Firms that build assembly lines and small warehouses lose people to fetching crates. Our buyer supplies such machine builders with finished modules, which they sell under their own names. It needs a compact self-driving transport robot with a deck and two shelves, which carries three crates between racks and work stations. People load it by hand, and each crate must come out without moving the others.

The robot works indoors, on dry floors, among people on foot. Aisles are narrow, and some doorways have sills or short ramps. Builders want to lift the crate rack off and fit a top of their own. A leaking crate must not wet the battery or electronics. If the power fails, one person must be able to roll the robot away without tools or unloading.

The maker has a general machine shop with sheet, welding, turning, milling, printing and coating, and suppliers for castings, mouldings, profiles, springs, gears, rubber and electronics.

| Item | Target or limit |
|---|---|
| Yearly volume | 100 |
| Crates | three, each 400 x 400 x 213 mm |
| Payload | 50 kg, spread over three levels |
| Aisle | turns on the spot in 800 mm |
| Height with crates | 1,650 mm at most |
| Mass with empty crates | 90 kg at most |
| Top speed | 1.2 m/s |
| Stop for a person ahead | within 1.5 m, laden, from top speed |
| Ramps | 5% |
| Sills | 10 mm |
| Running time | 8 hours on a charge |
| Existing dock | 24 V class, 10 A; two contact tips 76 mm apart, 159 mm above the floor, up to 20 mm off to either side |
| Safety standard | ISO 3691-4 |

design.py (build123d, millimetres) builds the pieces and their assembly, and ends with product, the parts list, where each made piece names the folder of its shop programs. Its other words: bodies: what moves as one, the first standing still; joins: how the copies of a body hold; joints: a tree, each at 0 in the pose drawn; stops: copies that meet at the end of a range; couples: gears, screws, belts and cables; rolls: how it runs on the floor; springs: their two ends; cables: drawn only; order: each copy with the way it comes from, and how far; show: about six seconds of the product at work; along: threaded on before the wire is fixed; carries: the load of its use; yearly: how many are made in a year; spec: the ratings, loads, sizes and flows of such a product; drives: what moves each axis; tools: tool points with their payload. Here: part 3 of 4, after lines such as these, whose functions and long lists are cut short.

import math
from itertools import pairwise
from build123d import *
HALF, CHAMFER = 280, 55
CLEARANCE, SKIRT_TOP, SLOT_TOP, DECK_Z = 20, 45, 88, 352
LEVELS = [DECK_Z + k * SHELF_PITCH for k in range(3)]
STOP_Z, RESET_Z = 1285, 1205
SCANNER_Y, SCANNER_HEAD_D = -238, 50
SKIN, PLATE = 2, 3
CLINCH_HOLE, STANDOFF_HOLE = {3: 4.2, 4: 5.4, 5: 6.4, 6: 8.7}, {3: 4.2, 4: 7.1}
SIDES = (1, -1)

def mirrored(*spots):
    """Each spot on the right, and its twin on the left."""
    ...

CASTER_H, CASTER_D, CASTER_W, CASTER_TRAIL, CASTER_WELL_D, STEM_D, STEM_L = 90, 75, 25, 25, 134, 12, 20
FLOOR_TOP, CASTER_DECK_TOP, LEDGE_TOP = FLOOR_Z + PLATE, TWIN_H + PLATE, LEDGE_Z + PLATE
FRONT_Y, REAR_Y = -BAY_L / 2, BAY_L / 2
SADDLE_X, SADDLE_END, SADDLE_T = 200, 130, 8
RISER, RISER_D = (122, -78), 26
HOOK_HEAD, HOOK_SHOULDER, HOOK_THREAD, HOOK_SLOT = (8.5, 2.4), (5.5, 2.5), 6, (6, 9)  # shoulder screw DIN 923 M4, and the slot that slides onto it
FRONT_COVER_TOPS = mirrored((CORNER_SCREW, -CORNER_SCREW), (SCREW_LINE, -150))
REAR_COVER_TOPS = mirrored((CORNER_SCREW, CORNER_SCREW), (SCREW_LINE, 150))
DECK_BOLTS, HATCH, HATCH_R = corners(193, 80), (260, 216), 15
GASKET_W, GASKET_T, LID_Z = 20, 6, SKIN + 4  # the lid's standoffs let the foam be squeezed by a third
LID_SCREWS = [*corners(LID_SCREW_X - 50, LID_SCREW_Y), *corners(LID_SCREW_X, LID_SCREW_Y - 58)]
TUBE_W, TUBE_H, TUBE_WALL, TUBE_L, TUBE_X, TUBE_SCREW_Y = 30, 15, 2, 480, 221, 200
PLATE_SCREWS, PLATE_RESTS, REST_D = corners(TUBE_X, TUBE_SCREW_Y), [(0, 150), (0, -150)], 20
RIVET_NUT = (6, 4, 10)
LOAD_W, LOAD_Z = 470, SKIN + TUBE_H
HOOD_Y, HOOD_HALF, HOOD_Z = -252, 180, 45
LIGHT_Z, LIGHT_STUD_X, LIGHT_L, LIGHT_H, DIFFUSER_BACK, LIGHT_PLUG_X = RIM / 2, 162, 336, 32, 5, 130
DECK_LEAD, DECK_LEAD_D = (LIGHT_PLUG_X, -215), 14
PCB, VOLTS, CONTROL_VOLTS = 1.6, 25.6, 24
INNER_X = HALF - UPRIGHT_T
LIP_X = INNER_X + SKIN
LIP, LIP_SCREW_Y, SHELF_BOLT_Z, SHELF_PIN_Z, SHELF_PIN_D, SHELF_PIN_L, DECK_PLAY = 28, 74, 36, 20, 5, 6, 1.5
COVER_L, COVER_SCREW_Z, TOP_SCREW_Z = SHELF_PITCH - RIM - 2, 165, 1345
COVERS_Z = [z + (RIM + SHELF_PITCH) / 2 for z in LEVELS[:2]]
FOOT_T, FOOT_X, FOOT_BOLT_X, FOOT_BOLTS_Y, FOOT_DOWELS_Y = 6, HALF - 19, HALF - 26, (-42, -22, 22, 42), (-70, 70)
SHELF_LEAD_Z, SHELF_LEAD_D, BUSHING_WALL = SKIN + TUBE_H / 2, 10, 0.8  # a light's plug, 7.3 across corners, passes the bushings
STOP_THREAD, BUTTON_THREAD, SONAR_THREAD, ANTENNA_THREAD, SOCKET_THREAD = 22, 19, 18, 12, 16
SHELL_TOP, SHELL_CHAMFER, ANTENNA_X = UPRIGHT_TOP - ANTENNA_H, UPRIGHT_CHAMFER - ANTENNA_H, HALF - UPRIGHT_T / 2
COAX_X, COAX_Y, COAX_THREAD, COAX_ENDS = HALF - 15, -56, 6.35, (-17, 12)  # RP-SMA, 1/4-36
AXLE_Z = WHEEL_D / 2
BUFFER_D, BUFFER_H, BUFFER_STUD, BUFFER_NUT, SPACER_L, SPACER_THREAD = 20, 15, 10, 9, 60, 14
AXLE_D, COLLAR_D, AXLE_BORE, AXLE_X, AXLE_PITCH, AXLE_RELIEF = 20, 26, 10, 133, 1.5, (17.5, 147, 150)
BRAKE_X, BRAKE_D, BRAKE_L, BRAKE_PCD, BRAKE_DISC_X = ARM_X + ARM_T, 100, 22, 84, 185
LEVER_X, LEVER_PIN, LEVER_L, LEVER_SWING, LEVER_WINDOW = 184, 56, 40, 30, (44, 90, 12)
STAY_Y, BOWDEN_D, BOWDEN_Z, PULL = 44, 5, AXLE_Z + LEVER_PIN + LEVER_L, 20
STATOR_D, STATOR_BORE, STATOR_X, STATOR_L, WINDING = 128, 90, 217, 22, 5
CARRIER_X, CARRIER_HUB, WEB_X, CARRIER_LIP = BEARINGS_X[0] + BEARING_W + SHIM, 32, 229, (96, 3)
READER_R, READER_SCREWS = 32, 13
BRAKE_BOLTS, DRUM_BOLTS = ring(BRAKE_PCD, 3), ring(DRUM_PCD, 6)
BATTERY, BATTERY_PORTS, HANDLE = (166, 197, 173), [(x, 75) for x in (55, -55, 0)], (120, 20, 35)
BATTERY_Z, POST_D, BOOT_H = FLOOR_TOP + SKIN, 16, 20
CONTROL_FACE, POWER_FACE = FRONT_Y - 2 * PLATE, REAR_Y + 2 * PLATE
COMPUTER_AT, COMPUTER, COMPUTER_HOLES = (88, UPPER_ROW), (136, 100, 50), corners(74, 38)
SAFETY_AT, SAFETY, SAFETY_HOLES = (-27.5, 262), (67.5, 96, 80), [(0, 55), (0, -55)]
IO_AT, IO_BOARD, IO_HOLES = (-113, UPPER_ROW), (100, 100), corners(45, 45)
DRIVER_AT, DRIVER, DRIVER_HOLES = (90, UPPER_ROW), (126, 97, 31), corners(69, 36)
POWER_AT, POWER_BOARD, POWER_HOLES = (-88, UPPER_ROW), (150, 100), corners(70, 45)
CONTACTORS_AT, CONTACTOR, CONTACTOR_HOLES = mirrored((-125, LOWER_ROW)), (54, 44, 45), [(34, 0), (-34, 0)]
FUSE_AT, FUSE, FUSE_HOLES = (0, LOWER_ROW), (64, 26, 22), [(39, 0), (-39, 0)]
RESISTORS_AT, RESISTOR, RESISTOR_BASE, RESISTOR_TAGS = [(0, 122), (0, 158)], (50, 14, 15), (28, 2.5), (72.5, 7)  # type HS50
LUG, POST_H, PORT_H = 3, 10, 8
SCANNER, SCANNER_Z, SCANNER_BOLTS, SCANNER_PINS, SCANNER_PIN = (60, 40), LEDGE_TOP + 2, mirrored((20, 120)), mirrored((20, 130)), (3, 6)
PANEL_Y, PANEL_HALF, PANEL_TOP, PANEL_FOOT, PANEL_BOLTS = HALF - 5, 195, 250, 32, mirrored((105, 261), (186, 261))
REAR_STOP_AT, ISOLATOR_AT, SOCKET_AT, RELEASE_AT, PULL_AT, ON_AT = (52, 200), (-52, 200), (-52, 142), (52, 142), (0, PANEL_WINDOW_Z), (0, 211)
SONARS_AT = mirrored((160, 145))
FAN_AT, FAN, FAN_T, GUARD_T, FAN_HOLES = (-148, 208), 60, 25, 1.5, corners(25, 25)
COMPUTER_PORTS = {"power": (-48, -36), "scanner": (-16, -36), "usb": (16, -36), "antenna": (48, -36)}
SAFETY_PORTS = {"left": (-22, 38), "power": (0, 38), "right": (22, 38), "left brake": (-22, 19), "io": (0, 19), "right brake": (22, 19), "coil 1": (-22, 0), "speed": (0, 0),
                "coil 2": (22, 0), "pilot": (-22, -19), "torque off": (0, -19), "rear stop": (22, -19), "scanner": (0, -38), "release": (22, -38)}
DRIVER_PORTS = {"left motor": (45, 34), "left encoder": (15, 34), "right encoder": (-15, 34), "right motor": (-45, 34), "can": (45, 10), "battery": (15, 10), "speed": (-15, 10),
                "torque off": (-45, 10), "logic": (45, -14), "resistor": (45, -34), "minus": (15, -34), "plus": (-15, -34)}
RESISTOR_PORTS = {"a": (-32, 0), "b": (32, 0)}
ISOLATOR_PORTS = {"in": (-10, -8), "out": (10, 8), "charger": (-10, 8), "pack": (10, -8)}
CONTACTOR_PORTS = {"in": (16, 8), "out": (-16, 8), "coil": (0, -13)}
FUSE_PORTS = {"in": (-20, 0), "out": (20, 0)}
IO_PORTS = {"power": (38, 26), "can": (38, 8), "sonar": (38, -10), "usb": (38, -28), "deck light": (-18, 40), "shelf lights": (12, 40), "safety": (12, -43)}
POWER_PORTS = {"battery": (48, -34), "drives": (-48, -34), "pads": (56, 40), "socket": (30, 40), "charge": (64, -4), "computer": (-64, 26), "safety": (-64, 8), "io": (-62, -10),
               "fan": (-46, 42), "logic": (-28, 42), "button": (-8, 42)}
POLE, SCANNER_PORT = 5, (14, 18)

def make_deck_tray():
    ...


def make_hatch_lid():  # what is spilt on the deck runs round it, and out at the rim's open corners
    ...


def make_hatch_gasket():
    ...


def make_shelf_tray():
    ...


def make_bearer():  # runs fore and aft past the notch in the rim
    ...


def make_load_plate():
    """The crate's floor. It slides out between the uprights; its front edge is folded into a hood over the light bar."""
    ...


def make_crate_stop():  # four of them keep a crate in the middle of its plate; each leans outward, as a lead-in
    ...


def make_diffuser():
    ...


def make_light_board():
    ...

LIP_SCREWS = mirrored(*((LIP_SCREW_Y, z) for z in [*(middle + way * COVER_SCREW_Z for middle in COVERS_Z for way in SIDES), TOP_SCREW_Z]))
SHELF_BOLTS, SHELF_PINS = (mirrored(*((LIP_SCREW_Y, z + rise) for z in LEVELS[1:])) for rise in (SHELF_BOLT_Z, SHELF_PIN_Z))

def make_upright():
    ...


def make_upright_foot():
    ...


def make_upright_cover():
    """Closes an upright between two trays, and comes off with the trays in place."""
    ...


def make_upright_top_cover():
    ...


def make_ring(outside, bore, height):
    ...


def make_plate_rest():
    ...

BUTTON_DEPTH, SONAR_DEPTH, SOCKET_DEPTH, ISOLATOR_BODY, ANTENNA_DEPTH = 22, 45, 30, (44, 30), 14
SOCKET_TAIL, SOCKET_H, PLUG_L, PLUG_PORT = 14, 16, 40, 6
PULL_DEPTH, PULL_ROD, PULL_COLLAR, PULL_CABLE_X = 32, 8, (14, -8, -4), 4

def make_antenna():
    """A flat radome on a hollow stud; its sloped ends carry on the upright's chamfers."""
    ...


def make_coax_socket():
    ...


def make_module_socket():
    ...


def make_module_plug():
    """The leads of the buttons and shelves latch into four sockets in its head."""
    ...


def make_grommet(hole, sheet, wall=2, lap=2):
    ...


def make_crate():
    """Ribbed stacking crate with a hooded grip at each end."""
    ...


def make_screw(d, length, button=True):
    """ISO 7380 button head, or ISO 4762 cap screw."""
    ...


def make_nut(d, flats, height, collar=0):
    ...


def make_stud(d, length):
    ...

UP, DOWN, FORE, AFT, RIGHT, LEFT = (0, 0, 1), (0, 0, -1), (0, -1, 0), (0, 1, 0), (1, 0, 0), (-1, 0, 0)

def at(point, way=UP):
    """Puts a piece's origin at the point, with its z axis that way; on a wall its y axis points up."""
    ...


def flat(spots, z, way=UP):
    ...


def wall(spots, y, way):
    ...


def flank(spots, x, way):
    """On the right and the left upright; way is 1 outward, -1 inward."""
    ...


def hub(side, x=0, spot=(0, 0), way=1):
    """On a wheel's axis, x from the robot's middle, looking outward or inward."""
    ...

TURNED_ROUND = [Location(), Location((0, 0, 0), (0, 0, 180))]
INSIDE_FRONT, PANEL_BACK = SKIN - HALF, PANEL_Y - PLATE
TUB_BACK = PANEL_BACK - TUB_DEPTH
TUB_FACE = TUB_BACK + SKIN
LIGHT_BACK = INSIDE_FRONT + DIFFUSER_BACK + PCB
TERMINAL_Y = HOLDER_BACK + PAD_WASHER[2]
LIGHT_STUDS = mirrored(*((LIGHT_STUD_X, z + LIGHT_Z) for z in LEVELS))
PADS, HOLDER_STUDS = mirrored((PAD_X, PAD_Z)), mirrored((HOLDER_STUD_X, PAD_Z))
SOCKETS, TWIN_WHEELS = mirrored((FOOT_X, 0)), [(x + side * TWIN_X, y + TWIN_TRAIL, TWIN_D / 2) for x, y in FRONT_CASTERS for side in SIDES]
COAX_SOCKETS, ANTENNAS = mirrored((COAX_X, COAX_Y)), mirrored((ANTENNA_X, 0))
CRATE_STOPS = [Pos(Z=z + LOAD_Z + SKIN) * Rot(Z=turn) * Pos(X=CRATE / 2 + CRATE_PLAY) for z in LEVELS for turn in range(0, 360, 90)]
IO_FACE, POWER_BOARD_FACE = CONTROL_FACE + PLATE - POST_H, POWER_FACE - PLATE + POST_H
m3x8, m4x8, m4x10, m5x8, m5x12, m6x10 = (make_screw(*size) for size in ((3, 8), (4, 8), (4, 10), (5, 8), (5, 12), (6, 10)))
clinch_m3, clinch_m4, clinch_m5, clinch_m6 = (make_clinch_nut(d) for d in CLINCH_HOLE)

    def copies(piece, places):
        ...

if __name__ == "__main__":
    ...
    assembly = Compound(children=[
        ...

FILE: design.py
        at((0, 0, DECK_Z)) * make_deck_tray(),  # Deck tray-1
        *copies(make_shelf_tray(), [at((0, 0, z)) for z in LEVELS[1:]]),  # Shelf tray
        *copies(make_bearer(), [Location((side * TUBE_X, 0, z + SKIN + TUBE_H / 2), (0, 0, 90)) for z in LEVELS for side in SIDES]),  # Bearer
        *copies(make_ring(*RIVET_NUT), [at((side * TUBE_X, way * TUBE_SCREW_Y, z + LOAD_Z), DOWN) for z in LEVELS for side in SIDES for way in SIDES]),  # Rivet nut
        *copies(make_grommet(SHELF_LEAD_D, TUBE_W, BUSHING_WALL, 1), [at((TUBE_X - TUBE_W / 2, 0, z + SHELF_LEAD_Z), RIGHT) for z in LEVELS[1:]]),  # Bearer grommet
        *copies(make_load_plate(), [at((0, 0, z)) for z in LEVELS]),  # Load plate
        *copies(make_crate_stop(), CRATE_STOPS),  # Crate stop
        *copies(make_plate_rest(), [place for z in LEVELS for place in flat(PLATE_RESTS, z + LOAD_Z, DOWN)]),  # Plate rest
        *copies(m4x10, [place for z in LEVELS for place in flat(PLATE_SCREWS, z + LOAD_Z + SKIN)]),  # Plate screw
        *copies(make_diffuser(), wall([(0, z + LIGHT_Z) for z in LEVELS], INSIDE_FRONT, FORE)),  # Diffuser
        *copies(make_light_board(), wall([(0, z + LIGHT_Z) for z in LEVELS], LIGHT_BACK, FORE)),  # Light board
        *copies(make_stud(3, 15), wall(LIGHT_STUDS, -HALF, AFT)),  # Light stud
        *copies(make_nut(3, 5.5, 2.4, 1.6), wall(LIGHT_STUDS, LIGHT_BACK, AFT)),  # Light nut
        *copies(m6x10, flat(DECK_BOLTS, DECK_Z + SKIN)),  # Deck screw
        *copies(m4x8, flat(FRONT_COVER_TOPS + REAR_COVER_TOPS, DECK_Z + SKIN)),  # Rim screw
        *copies(make_grommet(DECK_LEAD_D, SKIN, (DECK_LEAD_D - 3) / 2), flat([DECK_LEAD], DECK_Z)),  # Deck grommet
        *copies(make_ring(STANDOFF_HOLE[4], 4, LID_Z), flat(LID_SCREWS, DECK_Z)),  # Lid standoff
        at((0, 0, DECK_Z + LID_Z)) * make_hatch_lid(),  # Hatch lid-1
        at((0, 0, DECK_Z + LID_Z - GASKET_T)) * make_hatch_gasket(),  # Hatch gasket-1
        *copies(m4x8, flat(LID_SCREWS, DECK_Z + LID_Z + SKIN)),  # Lid screw

        *copies(make_upright(), TURNED_ROUND),  # Upright
        *copies(make_upright_foot(), [place * turn for place, turn in zip(flat(SOCKETS, DECK_Z), TURNED_ROUND)]),  # Upright foot
        *copies(make_upright_cover(), flank([(0, z) for z in COVERS_Z], INNER_X, 1)),  # Upright cover
        *copies(make_upright_top_cover(), TURNED_ROUND),  # Upright top cover
        *copies(clinch_m4, flank(LIP_SCREWS, LIP_X + SKIN, 1)),  # Lip nut
        *copies(clinch_m6, flank(SHELF_BOLTS, LIP_X + SKIN, 1)),  # Shelf nut
        *copies(make_stud(SHELF_PIN_D, SHELF_PIN_L), flank(SHELF_PINS, LIP_X + SKIN, -1)),  # Shelf pin
        *copies(m4x8, flank(LIP_SCREWS, INNER_X, -1)),  # Lip screw
        *copies(m6x10, flank(SHELF_BOLTS, INNER_X, -1)),  # Shelf screw
        *copies(make_screw(8, 16, False), flat([(side * FOOT_BOLT_X, y) for side in SIDES for y in FOOT_BOLTS_Y], DECK_Z + FOOT_T)),  # Foot screw
        *copies(make_module_socket(), flat(SOCKETS, DECK_Z)),  # Module socket
        *copies(make_module_plug(), flat(SOCKETS, DECK_Z + SOCKET_H)),  # Module plug
        *copies(make_antenna(), flat(ANTENNAS, SHELL_TOP)),  # Antenna
        *copies(make_coax_socket(), flat(COAX_SOCKETS, DECK_Z)),  # Coax socket
        *copies(make_nut(COAX_THREAD, 8, 2), flat(COAX_SOCKETS, DECK_Z - SADDLE_T, DOWN)),  # Coax nut
        *copies(make_grommet(SHELF_LEAD_D, SKIN, BUSHING_WALL, 1), [at((INNER_X, 0, z + SHELF_LEAD_Z), RIGHT) for z in LEVELS[1:]]),  # Shelf grommet
        *copies(make_crate(), [at((0, 0, z + LOAD_Z + SKIN)) for z in LEVELS]),  # Crate
    ])


# ---- Harness
RED, BLACK_LEAD, ORANGE, GREY_LEAD, YELLOW, BLUE = (f"{colour} rubber" for colour in ("red", "black", "orange", "grey", "yellow", "blue"))
BEND = 3.1  # radius of a lead's bends, in diameters

def lead(d, finish, path, *riding, bend=BEND):
    """A cable along a path whose corners are rounded; riding names the body that each corner moves with, from the first on."""
    path = [Vector(p) for p in path]
    ways = [(b - a).normalized() for a, b in pairwise(path)]
    stations = [(0, path[0], ways[0])]
    for k, (corner, (u, v)) in enumerate(zip(path[1:], pairwise(ways)), 1):
        back = max(bend * d * math.tan(math.radians(u.get_angle(v)) / 2), d)
        stations += [(k, corner - u * back, u), (k, corner + v * back, v)]
    stations.append((len(path) - 1, path[-1], ways[-1]))
    return {"d": d, "finish": finish, "through": [[riding[k] if k < len(riding) else "frame", [round(v, 2) for v in p], [round(v, 4) for v in way]] for k, p, way in stations]}


def ports(spot, y, way, table, height):
    return {name: (wall([spot], y, way)[0] * Pos(*where, height)).position for name, where in table.items()}


def plug_in(y, port):
    """From the plane y, in front of a socket, into it."""
    return [(port.X, y, port.Z), port]


def hop(start, y, end):
    return [*plug_in(y, start)[::-1], *plug_in(y, end)]


def trunk(start, near, lane, far, end):
    """From one bay to the other, in a lane (x, z) of the bulkheads' windows."""
    return [*plug_in(near, start)[::-1], (lane[0], near, lane[1]), (lane[0], far, lane[1]), *plug_in(far, end)]


def gather(start, turn, lane, y, end):
    """Up or down at the side, across to a lane at y = turn, and along it into a bay."""
    return [(*start, lane[1]), (lane[0], turn, lane[1]), (lane[0], y, lane[1]), *plug_in(y, end)]


def hub_lead(side, *spots):
    return [(hub(side) * Pos(spot)).position for spot in spots]


def motor_lead(side):
    """Out of the stator, through the axle, and round a slack loop to the foot of the riser."""
    x = side * (RISER[0] - 3)
    inside = hub_lead(side, (-STATOR_BORE / 2, -1.8, WEB_X - 4), (0, -1.8, WEB_X - 4), (0, -1.8, AXLE_X - 22))
    return [*inside, (inside[-1].X, -40, AXLE_Z - 35), (x, RISER[1] - 5, AXLE_Z - 10)]


def encoder_lead(side):
    turn, x = AXLE_X - 22 - side * 8, side * (RISER[0] - 3)
    inside = hub_lead(side, (-8, READER_R - 2, WEB_X - 9), (-26, READER_R - 2, WEB_X - 9), (-26, 2.8, WEB_X - 8), (0, 2.8, WEB_X - 8), (0, 2.8, turn))
    return [*inside, (side * turn, -50, AXLE_Z), (x, RISER[1] + 5, AXLE_Z + 60)]


def brake_lead(side):
    x = side * LEVER_X
    return [(x, -BRAKE_D / 2, AXLE_Z), (x, RISER[1], AXLE_Z), (x, RISER[1], AXLE_Z + 65), (side * (RISER[0] + 5), RISER[1], AXLE_Z + 100)]


def release_cable(side, hand):
    """From a brake's lever through its stay and the rear bulkhead to the handle. Wire and sheath are drawn as one"""
    x, (end_x, z), turn = side * LEVER_X, PULL_AT, TUB_FACE - PULL_DEPTH - 31
    lane, collar = end_x + side * PULL_CABLE_X, TUB_FACE + PULL_COLLAR[1] - PULL
    path = [(x, 5, BOWDEN_Z), (x, STAY_Y + 5, BOWDEN_Z), (x, REAR_Y + 14, BOWDEN_Z), (x, turn, z), (lane, turn, z), (lane, collar, z)]
    return lead(BOWDEN_D, BLACK_LEAD, path, f"{hand} lever", f"{hand} arm", *["frame"] * 3, "handle", bend=6)


def antenna_lead(side):
    """Down an upright, beside its buttons, to the socket on the saddle."""
    start, x = (side * ANTENNA_X, 0), side * COAX_X
    return [(*start, SHELL_TOP - ANTENNA_DEPTH), (*start, TOP_SCREW_Z + 20), (x, COAX_Y, TOP_SCREW_Z - 20), (x, COAX_Y, DECK_Z + COAX_ENDS[1])]


def climb(path, *onward):
    return [*path, *gather(path[-1][:2], *onward)]


def pad_lead(start, z, near, lane, far, end):
    """Hangs in a loop, so that the front cover can be drawn off with its pads connected."""
    x, low = 1.5 * start[0], LEDGE_TOP + 15
    loop = [start, (*start[:2], 200), (x, -190, 190), (x, -190, low), (x, -155, low), (x, -155, z)]
    return [*loop, (lane[0], near, z), (lane[0], near, lane[1]), (lane[0], far, lane[1]), *plug_in(far, end)]


def light_lead(z):
    """From a light board's plug, down behind it and under the hood."""
    return [(LIGHT_PLUG_X, LIGHT_BACK, z + LIGHT_Z), (LIGHT_PLUG_X, HOOD_Y - 7, z + LIGHT_Z), (LIGHT_PLUG_X, HOOD_Y - 7, z + 5.5)]


def shelf_lead(z, lane):
    """Under the load plate, through the bearer and the rim, and down the right upright."""
    run, x, y = z + SHELF_LEAD_Z, FOOT_X - PLUG_PORT, math.copysign(PLUG_PORT, lane)
    return [*light_lead(z), (LIGHT_PLUG_X, -TUBE_SCREW_Y, run), (LIGHT_PLUG_X, 0, run), (x, 0, run), (x, 0, z - 30), (x, lane, z - 90), (x, lane, PLUG_TOP + 90),
            (x, y, PLUG_TOP + 30), (x, y, PLUG_TOP)]


def button_leads(side):
    x = side * (FOOT_X + PLUG_PORT)
    return [lead(d, colour, [(x, y, PLUG_TOP), (x, y, PLUG_TOP + 30), (x, lane, PLUG_TOP + 120), *end]) for d, colour, y, lane, end in (
        (4, YELLOW, PLUG_PORT, 40, [(x, 40, STOP_Z), (x, STOP_THREAD / 2, STOP_Z)]), (3, GREY_LEAD, -PLUG_PORT, 0, [(x, 0, RESET_Z - BUTTON_THREAD / 2)]))]


PLUG_TOP, SOCKET_END, COAX_END = DECK_Z + SOCKET_H + PLUG_L, DECK_Z - SOCKET_TAIL, DECK_Z + COAX_ENDS[0]
computer = ports(COMPUTER_AT, CONTROL_FACE, FORE, COMPUTER_PORTS, COMPUTER[2] + PORT_H)
safety = ports(SAFETY_AT, CONTROL_FACE, FORE, SAFETY_PORTS, SAFETY[2] + PORT_H)
io_board = ports(IO_AT, IO_FACE, FORE, IO_PORTS, PCB)
power = ports(POWER_AT, POWER_BOARD_FACE, AFT, POWER_PORTS, PCB)
driver = ports(DRIVER_AT, POWER_FACE, AFT, DRIVER_PORTS, DRIVER[2] + PORT_H)
first, second = (ports(spot, POWER_FACE, AFT, CONTACTOR_PORTS, CONTACTOR[2] + PORT_H) for spot in CONTACTORS_AT)
fuse = ports(FUSE_AT, POWER_FACE, AFT, FUSE_PORTS, FUSE[2] + PORT_H)
precharge, braking = (ports(spot, REAR_Y + PLATE, AFT, RESISTOR_PORTS, (RESISTOR[2] + RESISTOR_TAGS[1]) / 2) for spot in RESISTORS_AT)
isolator = ports(ISOLATOR_AT, TUB_BACK, FORE, ISOLATOR_PORTS, ISOLATOR_BODY[1])
panel = {name: Vector(x, y, z) for name, (x, z), y in (
    ("stop", REAR_STOP_AT, TUB_FACE - BUTTON_DEPTH), ("release", RELEASE_AT, TUB_FACE - BUTTON_DEPTH), ("socket", SOCKET_AT, TUB_FACE - SOCKET_DEPTH),
    ("on", ON_AT, TUB_FACE - BUTTON_DEPTH), ("fan", FAN_AT, PANEL_BACK - FAN_T),
    ("right sonar", SONARS_AT[0], PANEL_Y - SONAR_DEPTH), ("left sonar", SONARS_AT[1], PANEL_Y - SONAR_DEPTH))}
BATTERY_PLUS, BATTERY_MINUS, BATTERY_DATA = ((x, y, BATTERY_Z + BATTERY[2] + PORT_H) for x, y in BATTERY_PORTS)
PAD_PLUS, PAD_MINUS = ((x, TERMINAL_Y + 3.5, z + 20) for x, z in PADS)
SCANNER_DATA, SCANNER_SAFETY = ((x, SCANNER_Y + y, SCANNER_Z + SCANNER[1] + PORT_H) for x, y in mirrored(SCANNER_PORT))
RIGHT_POLE, LEFT_POLE = Vector(POLE, 0, 0), Vector(-POLE, 0, 0)

# The leads between the bays run along both sides, clear of the battery. Each is drawn to its socket without its plug
# Rails
#   Battery, 25.6 V, 35 A peak: battery, 40 A fuse, isolator, power board J1; 6 mm2.
#   Drives, 25.6 V, 2 x 15 A peak: power board J2, two contactors in series, servo driver; 6 mm2. The second contactor closes 0.3 s after the first, once the
#     22 ohm resistor across it has charged the driver's capacitors with 1.2 A at most. Above 30 V the driver's chopper burns what the battery refuses in the 4.7 ohm resistor.
#   Charging, 29.2 V, 10 A: front pads (J3) and rear socket (J4), each through an ideal diode, then a 15 A fuse, J9 and the isolator's second pole to the main fuse; 4 mm2.
#     So pads and socket are dead without a charger, and a charger wakes a flat pack. In an isolated robot no plug of the power board is live from the battery,
#     and a charger feeds nothing. The IO board reads both inputs' voltages.
#   Control, 22 to 30 V, 5 A, 7.5 A fuse: switched on by the power button (J11) and held by the IO board, which lets go after the computer has shut down, at the button
#     or at a tenth of the charge. It feeds the two converters alone.
#   24 V, regulated, 2.5 A, of which 2.1 A are drawn at most: the safety controller (J6) with scanner, coils and brakes, the IO board (J7) with lights and sonars,
#     and the driver's logic with both encoders (J10).
#   12 V, 3 A: computer (J5) and fan (J8).   5 V and 3.3 V: the IO board's own regulators.
#   In all about 99 W on average: 8.4 hours on nine tenths of the battery.
# Loads
#   Motors, 1 Nm/A and 1.1 ohm, 12 V of back EMF at full speed: 6 A rated, 15 A peak for 2 s; servo driver, 3 x 1 mm2, through each axle.
#     The driver limits a start to 9 Nm laden and 5 Nm otherwise, and speeds up at 0.5 m/s2. The peak is only for a caster at a sill: laden, it climbs 5 mm from rest,
#     and 10 mm at the 0.25 m/s that the map sets there. Slopes are 5% at most, at 0.6 m/s.
#   Encoders and Hall sensors: servo driver, beside the motors' leads, and looped through to the safety controller, which watches speed and direction.
#     It picks the scanner's field by them: 1.5 m at 1.2 m/s, a narrow one for turning, a short one for docking under 0.1 m/s. Astern it allows 0.3 m/s.
#   Brakes, 0.8 A each to lift, one after the other: each on a two-pole, read-back output of the safety controller, with a varistor; the lever's switch is in the same lead.
#     They lift only while the driver is ready and the IO board asks to run (J7, 24 V for on), so a drive fault or a halt sets them.
#     Both give 120 N. That leaves 295 N on the tyres, which roll on down to a friction of 0.41, and every caster stays down, ahead or astern, with any of the loads.
#     Laden, it stops from full speed in 0.77 m, and in 0.99 m at a friction of 0.3; with 0.24 m of response that leaves 0.27 m of the field.
#   Scanner: safety controller, two channels. The driver ramps down, then its torque is taken off and the brakes close; the contactors stay shut.
#   Stop and reset buttons: safety controller, two channels; it takes the torque off, and drops the brakes and both contactors.
#   Brake release switch and the charge socket's pilot loop: safety controller. Either locks the drives out; the switch lifts the brakes, under the stop buttons and to 0.5 m/s.
#     Without power the handle beside it lifts them by two Bowden cables, and the levers' switches keep the drives locked out until it is pushed back.
#   Light bars: IO board J5 (deck) and J6 (shelves, by the right module socket).   Sonars: IO board J3, RS485.
#   Computer: Ethernet to the scanner, USB to the IO board, and a coax to the antenna on each upright, by a socket on its saddle.
#     One CAN bus runs from the IO board by the servo driver to the battery's gauge.
CABLES = [
    *button_leads(1), *button_leads(-1), *(lead(3, BLACK_LEAD, antenna_lead(side)) for side in SIDES), release_cable(1, "right"), release_cable(-1, "left"),
    lead(3, GREY_LEAD, shelf_lead(LEVELS[1], 20)), lead(3, GREY_LEAD, shelf_lead(LEVELS[2], -20)),
    lead(6, RED, hop(first["out"], 204, second["in"])),
    lead(6, RED, hop(second["out"], 200, driver["plus"])),
    lead(6, RED, hop(fuse["out"] + LEFT_POLE, 198, isolator["in"])),
    lead(6, RED, hop(isolator["out"], 194, power["battery"] + RIGHT_POLE)),
    lead(6, RED, hop(power["drives"] + LEFT_POLE, 204, first["in"])),
    lead(6, BLACK_LEAD, hop(power["drives"] + RIGHT_POLE, 190, driver["minus"])),
    lead(6, RED, [BATTERY_PLUS, *gather(BATTERY_PLUS[:2], 38, (191, 277), 178, fuse["in"])]),
    lead(6, BLACK_LEAD, [BATTERY_MINUS, *gather(BATTERY_MINUS[:2], 90, (-210, 267), 204, power["battery"] + LEFT_POLE)]),
    lead(6, BLACK_LEAD, hop(panel["socket"] + RIGHT_POLE, 169, power["socket"])),
    lead(4, RED, hop(power["charge"], 177, isolator["charger"])),
    lead(4, RED, hop(isolator["pack"], 201, fuse["out"] + RIGHT_POLE)),
    lead(3, RED, hop(second["in"] + LEFT_POLE, 194, precharge["a"])),
    lead(3, RED, hop(second["out"] + RIGHT_POLE, 198, precharge["b"])),
    lead(3, RED, hop(driver["resistor"] + RIGHT_POLE, 184, braking["a"])),
    lead(3, BLACK_LEAD, hop(driver["resistor"] + LEFT_POLE, 175, braking["b"])),
    lead(3, BLACK_LEAD, hop(power["logic"], 176, driver["logic"])),
    lead(3, BLUE, [BATTERY_DATA, *gather(BATTERY_DATA[:2], 90, (184, 280), 192, driver["battery"])]),
    lead(5, ORANGE, climb(motor_lead(1), 119, (179, 289), 181, driver["right motor"]), *["right arm"] * 3),
    lead(5, ORANGE, climb(motor_lead(-1), 46, (-179, 285), 191, driver["left motor"]), *["left arm"] * 3),
    lead(3, GREY_LEAD, climb(encoder_lead(1), 119, (178, 284), 175, driver["right encoder"]), *["right arm"] * 5),
    lead(3, GREY_LEAD, climb(encoder_lead(-1), 119, (-178, 290), 180, driver["left encoder"]), *["left arm"] * 5),
    lead(4, BLACK_LEAD, climb(brake_lead(1), -95, (190, 277), -236, safety["right brake"]), *["right arm"] * 2),
    lead(4, BLACK_LEAD, climb(brake_lead(-1), -95, (-195, 278), -229, safety["left brake"]), *["left arm"] * 2),
    lead(4, RED, pad_lead(PAD_PLUS, 190, -172, (-206, 287), 152, power["pads"] + RIGHT_POLE)),
    lead(4, BLACK_LEAD, pad_lead(PAD_MINUS, 209, -137, (-230, 313), 162, power["pads"] + LEFT_POLE)),
    lead(5, BLACK_LEAD, trunk(power["computer"], 169, (192, 317), -207, computer["power"])),
    lead(5, BLACK_LEAD, trunk(power["safety"], 160, (-210, 307), -240, safety["power"])),
    lead(5, BLACK_LEAD, trunk(power["io"], 158, (-212, 279), -206, io_board["power"])),
    lead(4, YELLOW, trunk(first["coil"], 210, (223, 324), -251, safety["coil 1"])),
    lead(4, YELLOW, trunk(second["coil"], 218, (204, 271), -236, safety["coil 2"])),
    lead(4, YELLOW, trunk(panel["stop"], 216, (-179, 274), -238, safety["rear stop"])),
    lead(5, YELLOW, [(FOOT_X, 3, SOCKET_END), *gather((FOOT_X, 3), -92, (200, 287), -242, safety["right"])]),
    lead(5, YELLOW, [(-FOOT_X, 0, SOCKET_END), *gather((-FOOT_X, 0), -88, (-212, 321), -232, safety["left"])]),
    lead(4, GREY_LEAD, [(FOOT_X, -3, SOCKET_END), *gather((FOOT_X, -3), -56, (228, 311), -228, io_board["shelf lights"])]),
    lead(5, YELLOW, [SCANNER_SAFETY, (*SCANNER_SAFETY[:2], 175), *plug_in(-247, safety["scanner"])]),
    lead(5, BLUE, [SCANNER_DATA, (*SCANNER_DATA[:2], 170), *plug_in(-210, computer["scanner"])]),
    lead(4, BLUE, hop(computer["usb"], -253, io_board["usb"])),
    lead(4, BLUE, trunk(driver["can"], 214, (-198, 313), -150, io_board["can"])),
    lead(3, BLACK_LEAD, [(*COAX_SOCKETS[0], COAX_END), *gather(COAX_SOCKETS[0], -105, (180, 303), -196, computer["antenna"] + RIGHT_POLE)]),
    lead(3, BLACK_LEAD, [(*COAX_SOCKETS[1], COAX_END), *gather(COAX_SOCKETS[1], -99, (-186, 300), -245, computer["antenna"] + LEFT_POLE)]),
    lead(4, GREY_LEAD, trunk(panel["left sonar"] + LEFT_POLE, 200, (-242, 293), -184, io_board["sonar"])),
    lead(4, GREY_LEAD, hop(panel["left sonar"] + RIGHT_POLE, 163, panel["right sonar"])),
    lead(3, GREY_LEAD, [*light_lead(DECK_Z), (*DECK_LEAD, DECK_Z + 13), (*DECK_LEAD, 281), *plug_in(-224, io_board["deck light"])]),
    lead(3, BLACK_LEAD, hop(panel["fan"], 232, power["fan"])),
    lead(3, BLACK_LEAD, hop(panel["on"], 197, power["button"])),
    lead(4, YELLOW, trunk(panel["release"], 194, (230, 264), -227, safety["release"])),
    lead(3, YELLOW, trunk(panel["socket"] + LEFT_POLE, 209, (-219, 273), -225, safety["pilot"])),
    lead(4, YELLOW, trunk(driver["torque off"], 195, (184, 323), -259, safety["torque off"])),
    lead(5, GREY_LEAD, trunk(driver["speed"], 196, (200, 279), -250, safety["speed"])),
    lead(4, GREY_LEAD, hop(safety["io"], -264, io_board["safety"])),
]


# ---- The product
def made(folder, material, finish, *threads, **more):
    return {"folder": folder, "material": material, "finish": finish, **({"threads": list(threads)} if threads else {}), **more}


def bought(name, finish, material, grams, *threads, **more):
    return {"bought": name, "finish": finish, "material": material, "grams": grams, **({"threads": list(threads)} if threads else {}), **more}


def thread(male, d, pitch, start, end, spot=(0, 0)):
    return {"male": male, "d": d, "pitch": pitch, "from": [*spot, start], "to": [*spot, end]}


def panel_nut(d):
    return bought(f"panel nut M{d} x 1", "nickel", "brass", 6, thread(False, d, 1, 0, 4))


def named(piece, first, last=None):
    """Copies first to last of a piece; with one number."""
    return [f"{piece}-{k}" for k in (range(first, last + 1) if last else range(1, first + 1))]


def share(piece, k, each):
    """The k-th set of copies of a piece that come in sets."""
    return named(piece, (k - 1) * each + 1, k * each)


def put(copies, way=None, travel=30):
    return {"put": [copies] if isinstance(copies, str) else copies, **({"from": list(way), "travel": travel} if way else {})}


def brought(copies, *moves):
    return {"put": copies, "path": list(moves)}


def group(name, *steps):
    return {"group": name, "steps": list(steps)}


STEEL, SHEET, BAR, FOAM = "mild steel S235", "aluminium 5052-H32", "aluminium 6061-T6", "foam"
BLACK, GREY = "#262624 paint", "#a2a39d paint"
MOTOR = "frameless outer-rotor servo motor 140 x 26, 24 V 6 A, wound for 1 Nm/A: 6 Nm rated, 15 Nm peak"
BRAKE, ENCODER = "power-off brake 6 Nm, 24 V 5 W held and 0.8 A to lift, with a monitored release lever for a cable", "magnetic ring encoder 4096 lines"
RELEASE = "twist-lock T-handle for two Bowden cables, 20 mm stroke"
CASTER, TWIN = "swivel castor 75 x 25, 50 kg, stem M12 x 20", "low twin-wheel swivel castor 60, 80 kg, plate 70 x 70"
HANDS = {1: "right", 2: "left"}

PIECES = {
    "Floor plate": made("floor_plate", STEEL, BLACK),
    "Side wall": made("side_wall", STEEL, BLACK),
    "Slot wall": made("slot_wall", STEEL, BLACK),
    "Caster deck": made("caster_deck", STEEL, BLACK),
    "Scan wall": made("scan_wall", STEEL, BLACK),
    "Front bulkhead": made("front_bulkhead", STEEL, BLACK),
    "Rear bulkhead": made("rear_bulkhead", STEEL, BLACK),
    "Gusset": made("gusset", STEEL, BLACK),
    "Pivot leg": made("pivot_leg", STEEL, BLACK),
    "Seat plate": made("seat_plate", STEEL, BLACK),
    "Saddle": made("saddle", STEEL, BLACK),
    "Battery tray": made("battery_tray", STEEL, BLACK),
    "Battery clamp": made("battery_clamp", STEEL, "zinc steel"),
    "Battery pad": made("battery_pad", FOAM, "black rubber"),  # closed-cell EPDM sponge
    "Swing arm": made("swing_arm", BAR, "aluminium"),
    "Clevis": made("clevis", BAR, "aluminium"),
    "Pivot pin": made("pivot_pin", "stainless steel 303", "stainless steel"),
    "Arm spring": made("arm_spring", "spring steel", "zinc steel"),
    "Spring seat": made("spring_seat", BAR, "aluminium"),
    "Axle": made("axle", "steel C45", "blackened steel"),
    "Hub cover": made("hub_cover", BAR, "aluminium"),
    "Hub drum": made("hub_drum", BAR, "aluminium"),
    "Stator carrier": made("stator_carrier", BAR, "aluminium"),
    "Control tray": made("control_tray", SHEET, "aluminium"),
    "Power tray": made("power_tray", SHEET, "aluminium"),
    "Scanner bracket": made("scanner_bracket", SHEET, "aluminium"),
    "Service panel": made("service_panel", SHEET, BLACK),
    "Control tub": made("control_tub", SHEET, BLACK),
    "IO board": made("io_board", "FR4", "green plastic"),
    "Power board": made("power_board", "FR4", "green plastic"),
    "Light board": made("light_board", "FR4", "white plastic"),
    "Front cover": made("front_cover", SHEET, BLACK),
    "Rear cover": made("rear_cover", SHEET, BLACK),
    "Front skirt": made("front_skirt", SHEET, BLACK),
    "Contact holder": made("contact_holder", "acetal (POM)", "#5c5a50 plastic"),
    "Contact pad": made("contact_pad", "brass C360", "brass"),
    "Deck tray": made("deck_tray", SHEET, GREY),
    "Shelf tray": made("shelf_tray", SHEET, GREY),
    "Bearer": made("bearer", "aluminium 6063-T6", GREY),
    "Load plate": made("load_plate", SHEET, GREY),
    "Crate stop": made("crate_stop", SHEET, GREY),
    "Hatch lid": made("hatch_lid", SHEET, GREY),
    "Hatch gasket": made("hatch_gasket", FOAM, "black rubber"),  # closed-cell EPDM sponge
    "Diffuser": made("diffuser", "acrylic", "#35d83c plastic"),
    "Upright": made("upright", SHEET, BLACK),
    "Upright foot": made("upright_foot", SHEET, BLACK),
    "Upright cover": made("upright_cover", SHEET, BLACK),
    "Upright top cover": made("upright_top_cover", SHEET, BLACK),

    "Caster plate": bought(TWIN, "zinc steel", "steel", 110),
    "Twin fork": bought(TWIN, "zinc steel", "steel", 120),
    "Twin wheel": bought(TWIN, "dark grey rubber", "polyurethane", 55),
    "Caster stem": bought(CASTER, "zinc steel", "steel", 110, thread(True, STEM_D, 1.75, 0, STEM_L)),
    "Caster fork": bought(CASTER, "zinc steel", "steel", 130),
    "Caster wheel": bought(CASTER, "dark grey rubber", "polyurethane", 130),
    "Stator": bought(MOTOR, "copper", "steel", 1150),
    "Rotor": bought(MOTOR, "steel", "steel", 430),
    "Brake body": bought(BRAKE, "blackened steel", "steel", 950, *(thread(False, 5, 0.8, 0, 12, spot) for spot in BRAKE_BOLTS)),
    "Brake disc": bought(BRAKE, "dark grey plastic", "steel", 45),
    "Brake lever": bought(BRAKE, "zinc steel", "steel", 15),
    "Release bush": bought(RELEASE, "nickel", "brass", 70, thread(True, STOP_THREAD, 1, 0, -PULL_DEPTH)),
    "Release handle": bought(RELEASE, "yellow plastic", "PA6 on steel", 25),
    "Encoder ring": bought(ENCODER, "dark grey plastic", "steel", 35),
    "Encoder head": bought(ENCODER, "black plastic", "PBT", 8),
    "Tyre": bought("bolt-on polyurethane tyre 200 x 50, flanged steel band, bore 160", "#1c1c1c plastic", "polyurethane on steel", 1080),
    "Bearing inner ring": {"bought": "BEARING 6004"},  # sealed both sides, clearance C3
    "Bearing outer ring": {"bought": "BEARING 6004"},
    "Pivot bush": bought("flanged steel-backed PTFE bush 12 x 14 x 12", "bronze", "steel", 5),
    "Upper buffer": bought("rubber buffer 20 x 15 with stud M6 x 10", "black rubber", "rubber NR", 12, thread(True, 6, 1, 0, -BUFFER_STUD)),
    "Lower buffer": bought("rubber buffer 20 x 15, tapped M6", "black rubber", "rubber NR", 12, thread(False, 6, 1, 0, BUFFER_NUT)),
    "Plate rest": bought("self-adhesive rubber bumper 20 x 15", "black rubber", "rubber EPDM", 5),
    "Pad washer": bought("brass washer DIN 9021 5.3 x 15 x 1.2", "brass", "brass", 2),
    "Arm key": bought("parallel key DIN 6885 A 6 x 6 x 16", "steel", "steel", 4),
    "Stator key": bought("parallel key DIN 6885 A 6 x 6 x 16", "steel", "steel", 4),
    "Shim": bought("ground spacer ring 20 x 26 x 3", "steel", "steel", 5),
    "Axle clip": bought("circlip DIN 471 20 x 1.2", "blackened steel", "spring steel", 1),
    "Bore clip": bought("circlip DIN 472 42 x 1.75", "blackened steel", "spring steel", 5),
    **dict.fromkeys(("Buffer spacer", "Spring spacer"), bought("hexagon spacer M6 x 60, 13 across flats", "zinc steel", "steel", 60,
                                                               thread(False, 6, 1, 0, SPACER_THREAD), thread(False, 6, 1, SPACER_L, SPACER_L - SPACER_THREAD))),
    "Cover pin": bought("flush self-clinching keyhole pin, neck 5.5 x 3.3", "stainless steel", "stainless steel", 2),
    "Scanner diamond pin": bought("hardened diamond locating pin, head 3 x 3.7, press-in shank 2 s6 x 3", "steel", "steel", 0.2),
    "Terminal boot": bought("insulating boot for a 16 mm battery post", "black rubber", "rubber EPDM", 3),
    "Cover hook": bought("shoulder screw DIN 923 M4 x 2.5", "blackened steel", "steel", 2, thread(True, 4, 0.7, 0, -HOOK_THREAD)),
    "Battery": bought("LiFePO4 battery 25.6 V 36 Ah with BMS protection, thermistor and a charge gauge on CAN", "#2a4a8a plastic", "ABS", 7800),
    "Computer": bought("fanless computer with Wi-Fi on two antenna sockets, 12 V 20 W", "aluminium", "aluminium", 800),
    "Safety controller": bought("safety controller 24 V 5 W, with speed monitor and 2 A two-pole outputs", "yellow plastic", "PC", 450),
    "Servo driver": bought("dual servo driver 24 V, 2 x 15 A rated, 30 A peak, with logic supply, safe torque off, brake chopper and CAN", "dark grey paint", "aluminium", 420),
    "Precharge resistor": bought("aluminium-housed resistor 22 ohm, type HS50", "aluminium", "aluminium", 35),
    "Braking resistor": bought("aluminium-housed resistor 4.7 ohm, type HS50", "aluminium", "aluminium", 35),
    "Contactor": bought("DC contactor 50 A, coil 24 V 2 W, with mirror contact", "black plastic", "PBT", 180),
    "Main fuse": bought("MIDI fuse 40 A 58 V in its holder", "black plastic", "PA6", 50),
    "Scanner": bought("safety laser scanner 24 V 4 W, 270 degrees, with switched fields", "#77777a plastic", "aluminium", 250,
                      *({"male": False, "d": 4, "pitch": 0.7, "from": [x, SCANNER[0] / 2, z - SCANNER_Z], "to": [x, SCANNER[0] / 2 - 9, z - SCANNER_Z]} for x, z in SCANNER_BOLTS)),
    "Ultrasonic sensor": bought("ultrasonic sensor M18, RS485, 24 V 0.5 W", "black plastic", "PBT", 35, thread(True, SONAR_THREAD, 1, 0, -SONAR_DEPTH)),
    "Fan": bought("fan 60 x 25, 12 V 1.5 W", "black plastic", "PBT", 55),
    "Isolator": bought("two-pole battery isolator switch 48 V 50 A", "red plastic", "PA6", 90, thread(True, STOP_THREAD, 1, 0, 12)),
    "Charge socket": bought("charging socket, 2 poles of 15 A and a pilot loop", "black plastic", "PA6", 25, thread(True, STOP_THREAD, 1, 0, -SOCKET_DEPTH)),
    "Antenna": bought("low-profile Wi-Fi antenna for a metal ground plane, 2.4 and 5 GHz, stud M12", "#262624 plastic", "ABS", 50, thread(True, ANTENNA_THREAD, 1, 0, -ANTENNA_DEPTH)),
    "Coax socket": bought("RP-SMA bulkhead coupler, long", "brass", "brass", 6, thread(True, COAX_THREAD, 0.706, 0, COAX_ENDS[0])),
    "Coax nut": bought("panel nut 1/4-36", "brass", "brass", 0.4, thread(False, COAX_THREAD, 0.706, 0, 2)),
    "Stop button": bought("emergency stop button 22 mm, 2 NC, 24 V", "#d0303a plastic", "PA6", 30, thread(True, STOP_THREAD, 1, 0, -BUTTON_DEPTH)),
    "Reset button": bought("push button 19 mm, 1 NO, 24 V", "white plastic", "PC", 15, thread(True, BUTTON_THREAD, 1, 0, -BUTTON_DEPTH)),
    "Brake release switch": bought("latching selector switch 19 mm, 1 NO and 1 NC, 24 V", "blue plastic", "PC", 18, thread(True, BUTTON_THREAD, 1, 0, -BUTTON_DEPTH)),
    "Power button": bought("push button 19 mm, 1 NO, 24 V", "green plastic", "PC", 15, thread(True, BUTTON_THREAD, 1, 0, -BUTTON_DEPTH)),
    "Module socket": bought("M12 panel socket, 12 poles, keyed", "nickel", "brass", 20, thread(True, SOCKET_THREAD, 1.5, 0, -SOCKET_TAIL), thread(False, 12, 1, SOCKET_H, 6)),
    "Module plug": bought("moulded M12 splitter plug, 12 poles, keyed, to four latching sockets", "black plastic", "PA6", 30, thread(True, 12, 1, 0, -8)),
    "Ring terminal": bought("crimp ring terminal M5, 4 mm2", "tin", "copper", 2),
    **dict.fromkeys(("Riser grommet", "Release grommet"), bought("rubber grommet for a 26 mm hole", "black rubber", "rubber EPDM", 2)),
    "Deck grommet": bought("sealing membrane grommet for a 14 mm hole and a 3 mm lead", "black rubber", "rubber EPDM", 1),
    "Shelf grommet": bought("thin rubber grommet for a 10 mm hole, bore 8.4", "black rubber", "rubber EPDM", 1),
    "Trunk grommet": bought("rubber edge strip for 3 mm sheet, 290 long", "black rubber", "rubber EPDM", 8),
    "Bearer grommet": bought("thin rubber sleeve grommet for a 10 mm hole, bore 8.4, 30 long", "black rubber", "rubber EPDM", 1),
    "Lead sleeve": bought("nylon sleeve 10 x 9 x 75, one end flared", "white plastic", "PA6", 1),
    "Rivet nut": bought("flush rivet nut M4, 6 x 10", "zinc steel", "steel", 1, thread(False, 4, 0.7, 0, RIVET_NUT[2])),  # drawn without the bulge that setting gives it
    "Fan guard": bought("finger guard for a 60 mm fan", "chrome", "steel", 12),
    "Crate": bought("stacking crate 400 x 400 x 213", "#d08a1c plastic", "PP", 1550, prop=True),
    **{f"Panel nut M{d}": panel_nut(d) for d in (STOP_THREAD, BUTTON_THREAD, SONAR_THREAD, ANTENNA_THREAD)},

    "Skirt standoff": {"bought": "STANDOFF M4x20", "finish": BLACK},
    "Lid standoff": {"bought": "STANDOFF M4x6"},
    "Holder stud": {"bought": "STUD M4x20", "finish": BLACK},
    "Light stud": {"bought": "STUD M3x15", "finish": GREY},
    "Shelf pin": {"bought": "STUD M5x6", "finish": BLACK},  # a clinch stud, as a peg that a shelf hangs on until it is screwed
    "Lip screw": {"bought": "ISO7380 M4x8", "finish": "blackened steel"},
    **{name: {"bought": standard} for standard, names in {
        "ISO7380 M3x8": ["Board screw", "Resistor screw"], "ISO7380 M4x8": ["Unit screw", "Lid screw", "Rim screw"],
        "ISO7380 M4x10": ["Scanner screw", "Skirt screw", "Plate screw", "Tyre screw"], "ISO7380 M4x35": ["Fan screw"],
        "ISO7380 M5x8": ["Clamp screw", "Tray screw", "Panel screw", "Caster screw"], "ISO7380 M5x12": ["Pad screw"], "ISO7380 M6x10": ["Deck screw", "Shelf screw", "Buffer screw", "Spacer screw"],
        "ISO7380 M6x20": ["Seat screw"], "ISO4762 M6x20": ["Clevis screw"], "ISO4762 M3x10": ["Encoder screw"], "ISO4762 M4x12": ["Drum screw"], "ISO4762 M5x35": ["Brake screw"],
        "ISO4762 M8x16": ["Foot screw"], "ISO4035 M20x1.5": ["Axle nut"], "ISO10511 M3": ["Light nut"], "ISO10511 M4": ["Holder nut", "Fan nut"],
        "ISO7040 M5": ["Bracket nut"], "ISO7040 M12": ["Stem nut"], "ISO4032 M5": ["Jack nut"], "STUD M5x25": ["Jack stud"], "ISO2338 3x6": ["Scanner dowel"], "CLINCH M3": ["Resistor nut"],
        "CLINCH M4": ["Cover nut", "Lip nut", "Unit nut"], "CLINCH M5": ["Rear ledge nut", "Tray nut", "Seat nut", "Caster nut"],
        "CLINCH M6": ["Shelf nut"], "STANDOFF M3x10": ["Board standoff"], "DIN6799 10": ["Pivot clip"], "ISO2338 5x14": ["Clevis dowel", "Foot dowel"]}.items() for name in names},
}

TRAYS = ["Deck tray-1", "Shelf tray-1", "Shelf tray-2"]
BULKHEADS = ["Front bulkhead-1", "Rear bulkhead-1"]
LOCATING_PINS = ["Scanner dowel-1", "Scanner diamond pin-1"]


def joined(copies, base, kind):
    return [[copy, base, kind] for copy in copies]


def side_joins(k):
    return [
        *joined(["Floor plate-1", *BULKHEADS, f"Seat plate-{k}"], f"Side wall-{k}", "weld"),  # MIG, stitched
        *joined(BULKHEADS, f"Seat plate-{k}", "weld"), *joined(BULKHEADS, f"Saddle-{k}", "weld"),
        [f"Gusset-{k}", BULKHEADS[0], "weld"], *joined(share("Gusset", k + 1, 2), BULKHEADS[1], "weld"), *joined(["Floor plate-1", BULKHEADS[0]], f"Pivot leg-{k}", "weld"),
        [f"Upright foot-{k}", f"Upright-{k}", "weld"],  # TIG
        *joined(share("Lip nut", k, 10) + share("Shelf nut", k, 4) + share("Shelf pin", k, 4), f"Upright-{k}", "press"),
        *joined(share("Tray nut", k, 3), BULKHEADS[k - 1], "press"), [f"Seat nut-{k}", f"Seat plate-{k}", "press"],
        *joined(share("Foot dowel", k, 2), f"Saddle-{k}", "press"), *joined(share("Clevis dowel", k, 2), f"Clevis-{k}", "press"),
        *joined(share("Cover nut", k, 4), ("Front cover-1", "Rear cover-1")[k - 1], "press"),
        *joined(share("Board standoff", k, 4), ("Control tray-1", "Power tray-1")[k - 1], "press"),
        *joined(share("Pivot bush", k, 2), f"Swing arm-{k}", "press"),
        [f"Pivot clip-{k}", f"Pivot pin-{k}", "snap"], [f"Lead sleeve-{k}", f"Axle-{k}", "glue"], [f"Axle clip-{k}", f"Axle-{k}", "snap"], [f"Bore clip-{k}", f"Hub cover-{k}", "snap"],
        [f"Bearing outer ring-{2 * k - 1}", f"Hub cover-{k}", "press"], [f"Bearing outer ring-{2 * k}", f"Hub drum-{k}", "press"],
        [f"Stator-{k}", f"Stator carrier-{k}", "glue"], [f"Rotor-{k}", f"Hub drum-{k}", "glue"], [f"Encoder ring-{k}", f"Hub cover-{k}", "glue"],  # retaining compound
        [f"Terminal boot-{k}", "Battery-1", "press"], [f"Release grommet-{k}", BULKHEADS[1], "snap"],
        [f"Riser grommet-{k}", f"Seat plate-{k}", "snap"], *joined(share("Trunk grommet", k, 2), BULKHEADS[k - 1], "snap"),
        [f"Bearer grommet-{k}", f"Bearer-{2 * k + 1}", "snap"], [f"Shelf grommet-{k}", f"Shelf tray-{k}", "snap"],
    ]


# Screws and nuts without a nylon insert are set with medium threadlocker, which is left off this list
JOINS = [
    *(join for k in HANDS for join in side_joins(k)),
    *joined(["Floor plate-1", "Caster deck-1"], "Slot wall-1", "weld"), *joined(["Caster deck-1", BULKHEADS[0]], "Scan wall-1", "weld"),
    *joined(["Battery tray-1", BULKHEADS[1]], "Floor plate-1", "weld"), *joined(named("Caster nut", 8), "Caster deck-1", "press"),
    *joined(named("Jack stud", 3), BULKHEADS[0], "press"), *joined(named("Rear ledge nut", 4) + named("Resistor nut", 4), BULKHEADS[1], "press"),
    *joined(named("Unit nut", 6), "Control tray-1", "press"), *joined(named("Unit nut", 7, 16), "Power tray-1", "press"),
    *(join for k in (1, 2, 3) for join in joined(share("Plate rest", k, 2), f"Load plate-{k}", "glue") + joined(share("Crate stop", k, 4), f"Load plate-{k}", "weld")),
    *joined(LOCATING_PINS, "Scanner bracket-1", "press"), *joined(named("Lid standoff", 8), "Deck tray-1", "press"), ["Hatch gasket-1", "Hatch lid-1", "glue"],
    ["Control tub-1", "Service panel-1", "weld"], *joined(named("Battery pad", 2), "Battery clamp-1", "glue"), ["Deck grommet-1", "Deck tray-1", "snap"],
    *joined(named("Skirt standoff", 4), "Front skirt-1", "press"), *joined(named("Holder stud", 2) + named("Cover pin", 4), "Front cover-1", "press"),
    *(join for k, tray in enumerate(TRAYS, 1) for join in joined(share("Bearer", k, 2), tray, "weld") + joined(share("Light stud", k, 2), tray, "press")),
    *(join for k in range(1, 7) for join in joined(share("Rivet nut", k, 2), f"Bearer-{k}", "crimp")),
    *([f"Crate-{k}", f"Load plate-{k}", "rests"] for k in (1, 2, 3)),
]


def drive_steps(k):
    """Builds one hub drive on its arm, slides it in from the side and forward onto its dowels, and fits its tyre."""
    hand, side = HANDS[k], SIDES[k - 1]
    out, inward = (side, 0, 0), (-side, 0, 0)
    inner, outer = ([f"Bearing inner ring-{n}", f"Bearing outer ring-{n}"] for n in (2 * k - 1, 2 * k))
    return [
        group(f"{hand} drive",
              put(f"Swing arm-{k}"), put(f"Pivot bush-{2 * k - 1}", inward), put(f"Pivot bush-{2 * k}", out),
              put([f"Brake body-{k}", f"Brake disc-{k}", f"Brake lever-{k}"], out), put(share("Brake screw", k, 3), inward, 45),
              group(f"{hand} clevis", put(f"Clevis-{k}"), put(share("Clevis dowel", k, 2), FORE)), put(f"@{hand} clevis", DOWN, 45),
              put(f"Pivot pin-{k}", inward, 65), put(f"Pivot clip-{k}", UP),
              group(f"{hand} hub",
                    put(f"Axle-{k}"), put(f"Lead sleeve-{k}", inward, 85),
                    group(f"{hand} cover", put(f"Hub cover-{k}"), put(inner, out), put(f"Bore clip-{k}", out), put(f"Encoder ring-{k}", out)), put(f"@{hand} cover", out, 100),
                    put(f"Shim-{k}", out, 70), put(f"Stator key-{k}", DOWN),
                    group(f"{hand} stator", put(f"Stator carrier-{k}"), put(f"Stator-{k}", inward, 45), put(f"Encoder head-{k}", inward), put(share("Encoder screw", k, 2), inward)),
                    put(f"@{hand} stator", out, 70), put(f"Axle clip-{k}", out, 40),
                    group(f"{hand} drum", put(f"Hub drum-{k}"), put(outer, inward, 70), put(f"Rotor-{k}", inward, 45)), put(f"@{hand} drum", out, 80),
                    put(share("Drum screw", k, 6), inward), put(f"Arm key-{k}", DOWN)),
              put(f"@{hand} hub", out, 70), put(f"Axle nut-{k}", inward),
              put(f"Spring seat-{k}", UP), put(f"Seat screw-{k}", UP), put(f"Arm spring-{k}", UP),
              group(f"{hand} spring top", put(f"Spring spacer-{k}"), put(f"Spring seat-{k + 2}", DOWN), put(f"Seat screw-{k + 2}", DOWN)), put(f"@{hand} spring top", UP)),
        brought([f"@{hand} drive"], [0, 26, 0], [side * 180, 0, 0]), brought(share("Clevis screw", k, 2), [0, 190, 0], [side * 180, 0, 0]),
        put(f"Spacer screw-{k}", UP, 130),
        put(f"Tyre-{k}", out, 80), put(share("Tyre screw", k, 6), out),
    ]


def tray_group(k):
    return group(f"tray {k}", put(TRAYS[k - 1]), put(share("Bearer", k, 2), UP, 60), put(share("Rivet nut", k, 4), UP),
                 *[put(f"Bearer grommet-{k - 1}", LEFT, 40)] * (k > 1), *[put(named("Lid standoff", 8), DOWN)] * (k == 1), put(share("Light stud", k, 2), FORE),
                 put(f"Diffuser-{k}", AFT), put(f"Light board-{k}", AFT), put(share("Light nut", k, 2), AFT))


def load_plate_steps(k):
    return [group(f"plate {k}", put(f"Load plate-{k}"), put(share("Crate stop", k, 4), UP), put(share("Plate rest", k, 2), DOWN)),
            *(brought(copies, [0, 0, 70], [0, -560, 0]) for copies in ([f"@plate {k}"], share("Plate screw", k, 4)))]


def upright_group(k):
    """What goes inside an upright comes in between its lips."""
    side = SIDES[k - 1]
    out, inward = (side, 0, 0), (-side, 0, 0)
    inserts = share("Lip nut", k, 10) + share("Shelf nut", k, 4) + share("Shelf pin", k, 4)
    return group(f"{HANDS[k]} upright", put(f"Upright-{k}"), put(f"Upright foot-{k}", DOWN),
                 *(brought(inserts[n::2], [side * 10, 0, 0], [0, -side * way * 30, 0], [-side * 70, 0, 0]) for n, way in enumerate(SIDES)),
                 put([f"Stop button-{k}", f"Reset button-{k}"], out), put([f"Panel nut M22-{k}", f"Panel nut M19-{k}"], inward, 45),
                 put(f"Antenna-{k}", UP), brought([f"Panel nut M12-{k}"], [0, 0, -20], [-side * 50, 0, 0]))

def rack_steps():
    """The rack is built on the bench, shelves onto the pins of one upright and the other upright onto them, and is then lowered onto the saddles' dowels."""
    return [
        group("rack", upright_group(1), put("@right upright"),
              *(step for n in (1, 2) for step in (tray_group(n + 1), put(f"@tray {n + 1}", LEFT, 60))), brought(share("Shelf screw", 1, 4), [-20, 0, 0], [0, 0, 40]),
              upright_group(2), put("@left upright", LEFT, 60), brought(share("Shelf screw", 2, 4), [20, 0, 0], [0, 0, 40]),
              *(brought([f"Shelf grommet-{n}"], [7, 0, 0], [0, 0, 80], [-70, 0, 0]) for n in (1, 2))),
        put("@rack", UP, 70),
        *(brought(share("Foot screw", k, 4) + [f"Module plug-{k}"], [0, 0, 75], [-side * 70, 0, 0]) for k, side in enumerate(SIDES, 1)),
    ]


def cover_steps(k):
    inward = (-SIDES[k - 1], 0, 0)
    return [put([*share("Upright cover", k, 2), f"Upright top cover-{k}"], inward), put(share("Lip screw", k, 10), inward)]


# Nuts are pressed into the single sheets, before these are welded.
ORDER = [
    put("Floor plate-1"), put("Battery tray-1", UP), put(named("Side wall", 2), UP), put("Slot wall-1", UP),
    group("caster deck", put("Caster deck-1"), put(named("Caster nut", 8), UP)), put("@caster deck", UP), put("Scan wall-1", UP),
    group("front wall", put(BULKHEADS[0]), put(named("Jack stud", 3), DOWN), put(named("Tray nut", 3), AFT)),
    brought(["@front wall"], [0, -5, 0], [0, 0, 160]), put(named("Pivot leg", 2), UP),
    group("rear wall", put(BULKHEADS[1]), put(named("Rear ledge nut", 4), DOWN), put(named("Tray nut", 4, 6) + named("Resistor nut", 4), FORE)),
    put("@rear wall", AFT, 170), put(named("Gusset", 6), UP),
    *(step for k, hand in HANDS.items() for step in (group(f"{hand} seat", put(f"Seat plate-{k}"), put(f"Seat nut-{k}", DOWN)), put(f"@{hand} seat", UP, 125))),
    put(named("Saddle", 2), UP), put(named("Riser grommet", 2), UP), put(named("Trunk grommet", 2), FORE), put(named("Trunk grommet", 3, 4) + named("Release grommet", 2), AFT),
    # What is screwed from below is fitted now, with the bare frame upside down, and stays on when a cover comes off.
    put(named("Lower buffer", 2), UP), put(named("Buffer screw", 2), DOWN), put(named("Cover hook", 4), DOWN, 15),
    *(put([f"Caster plate-{k}", f"Twin fork-{k}", *share("Twin wheel", k, 2)], DOWN, 100) for k in HANDS), put(named("Caster screw", 8), DOWN, 70),
    *(put([f"Caster stem-{k}", f"Caster fork-{k}", f"Caster wheel-{k}"], DOWN, 120) for k in HANDS), put(named("Stem nut", 2), UP),
    group("skirt", put("Front skirt-1"), put(named("Skirt standoff", 4), UP)), put("@skirt", FORE, 200), put(named("Skirt screw", 4), DOWN),
    put(named("Module socket", 2) + named("Coax socket", 2), UP), put(named("Coax nut", 2), DOWN), put(named("Foot dowel", 4), UP),
    *(brought([f"Buffer spacer-{k}"], [0, 0, -10], [side * 140, 0, 0]) for k, side in enumerate(SIDES, 1)), put(named("Buffer screw", 3, 4), UP, 130),
    *(brought([f"Upper buffer-{k}"], [0, 0, -15], [side * 140, 0, 0]) for k, side in enumerate(SIDES, 1)),
    *drive_steps(1), *drive_steps(2),
    group("scanner", put("Scanner bracket-1"), put(LOCATING_PINS, FORE), put("Scanner-1", FORE), put(named("Scanner screw", 2), AFT)),
    put(named("Jack nut", 3), UP), put("@scanner", UP, 60), put(named("Bracket nut", 3), UP),
    group("controls", put("Control tray-1"), put(named("Board standoff", 4) + named("Unit nut", 6), AFT), put(["Computer-1", "Safety controller-1", "IO board-1"], FORE),
          put(named("Unit screw", 6) + named("Board screw", 4), FORE)),
    put("@controls", FORE, 160), put(named("Tray screw", 3), FORE),
    group("power", put("Power tray-1"), put(named("Board standoff", 5, 8) + named("Unit nut", 7, 16), FORE), put(["Servo driver-1", "Main fuse-1", "Power board-1", *named("Contactor", 2)], AFT),
          put(named("Unit screw", 7, 16) + named("Board screw", 5, 8), AFT)),
    put("@power", AFT, 160), put(named("Tray screw", 4, 6), AFT), put(["Precharge resistor-1", "Braking resistor-1"], AFT), put(named("Resistor screw", 4), AFT),
    group("panel", put("Service panel-1"), put("Control tub-1", FORE), put(["Isolator-1", "Fan-1"], FORE, 40), put("Fan guard-1", FORE),
          put(named("Fan screw", 4), AFT, 40), put(named("Fan nut", 4), FORE), put("Panel nut M22-5", AFT),
          put(["Stop button-3", "Charge socket-1", "Brake release switch-1", "Power button-1", *named("Ultrasonic sensor", 2)], AFT, 50), put(["Release bush-1", "Release handle-1"], AFT, 50),
          put([*named("Panel nut M22", 3, 4), *named("Panel nut M19", 3, 4), "Panel nut M22-6", *named("Panel nut M18", 2)], FORE, 50)),
    put("@panel", AFT, 60), put(named("Panel screw", 4), UP),
    tray_group(1), put("@tray 1", UP), put("Deck grommet-1", UP), put(named("Deck screw", 4), UP),
    # The covers slide onto their hooks and pins under the deck, as they do after a service.
    group("front", put("Front cover-1"), put(named("Cover nut", 4), DOWN), put(named("Cover pin", 4), UP), put(named("Holder stud", 2), FORE),
          group("contacts", put("Contact holder-1"), put(named("Contact pad", 2), FORE), put(named("Pad washer", 2), AFT), put(named("Ring terminal", 2), AFT), put(named("Pad screw", 2), AFT)),
          put("@contacts", AFT), put(named("Holder nut", 2), AFT)),
    put("@front", FORE, 200),
    group("rear", put("Rear cover-1"), put(named("Cover nut", 5, 8), DOWN)), put("@rear", AFT, 400), put(named("Rim screw", 8), UP),
    *rack_steps(), *load_plate_steps(2), *load_plate_steps(3), *cover_steps(1), *cover_steps(2),
    # The battery goes in last, through the deck's hatch, as it does when it is changed.
    brought(["Battery-1"], [0, 0, 400], [0, -400, 0]), brought(named("Terminal boot", 2), [0, 0, 250], [0, -400, 0]),
    group("clamp", put("Battery clamp-1"), put(named("Battery pad", 2), DOWN)), brought(["@clamp"], [0, 0, 250], [0, -400, 0]),
    brought(named("Clamp screw", 2), [0, 0, 250], [0, -400, 0]),
    group("lid", put("Hatch lid-1"), put("Hatch gasket-1", DOWN)), *(brought(copies, [0, 0, 70], [0, -450, 0]) for copies in (["@lid"], named("Lid screw", 8))), *load_plate_steps(1),
    *(brought([f"Crate-{k}"], [0, 0, 45], [0, -500, 0]) for k in (1, 2, 3)),
]

BODIES, JOINTS, ROLLERS = {"frame": []}, [], []


def hinge(name, on, moves, point, axis, **more):
    JOINTS.append({"name": name, "type": "hinge", "on": on, "moves": moves, "at": list(point), "axis": axis, **more})


def caster(name, on, top, fork, wheels):
    """A fork that swivels under the point top, with its wheels as (copy, centre)."""
    BODIES[f"{name} fork"] = [fork]
    hinge(f"{name} swivel", on, f"{name} fork", (*top[:2], top[2] - 10), UP)
    for n, (wheel, centre) in enumerate(wheels, 1):
        BODIES[f"{name} roller {n}"] = [wheel]
        hinge(f"{name} roll {n}", f"{name} fork", f"{name} roller {n}", centre, RIGHT)
        ROLLERS.append([f"{name} roll {n}", wheel])
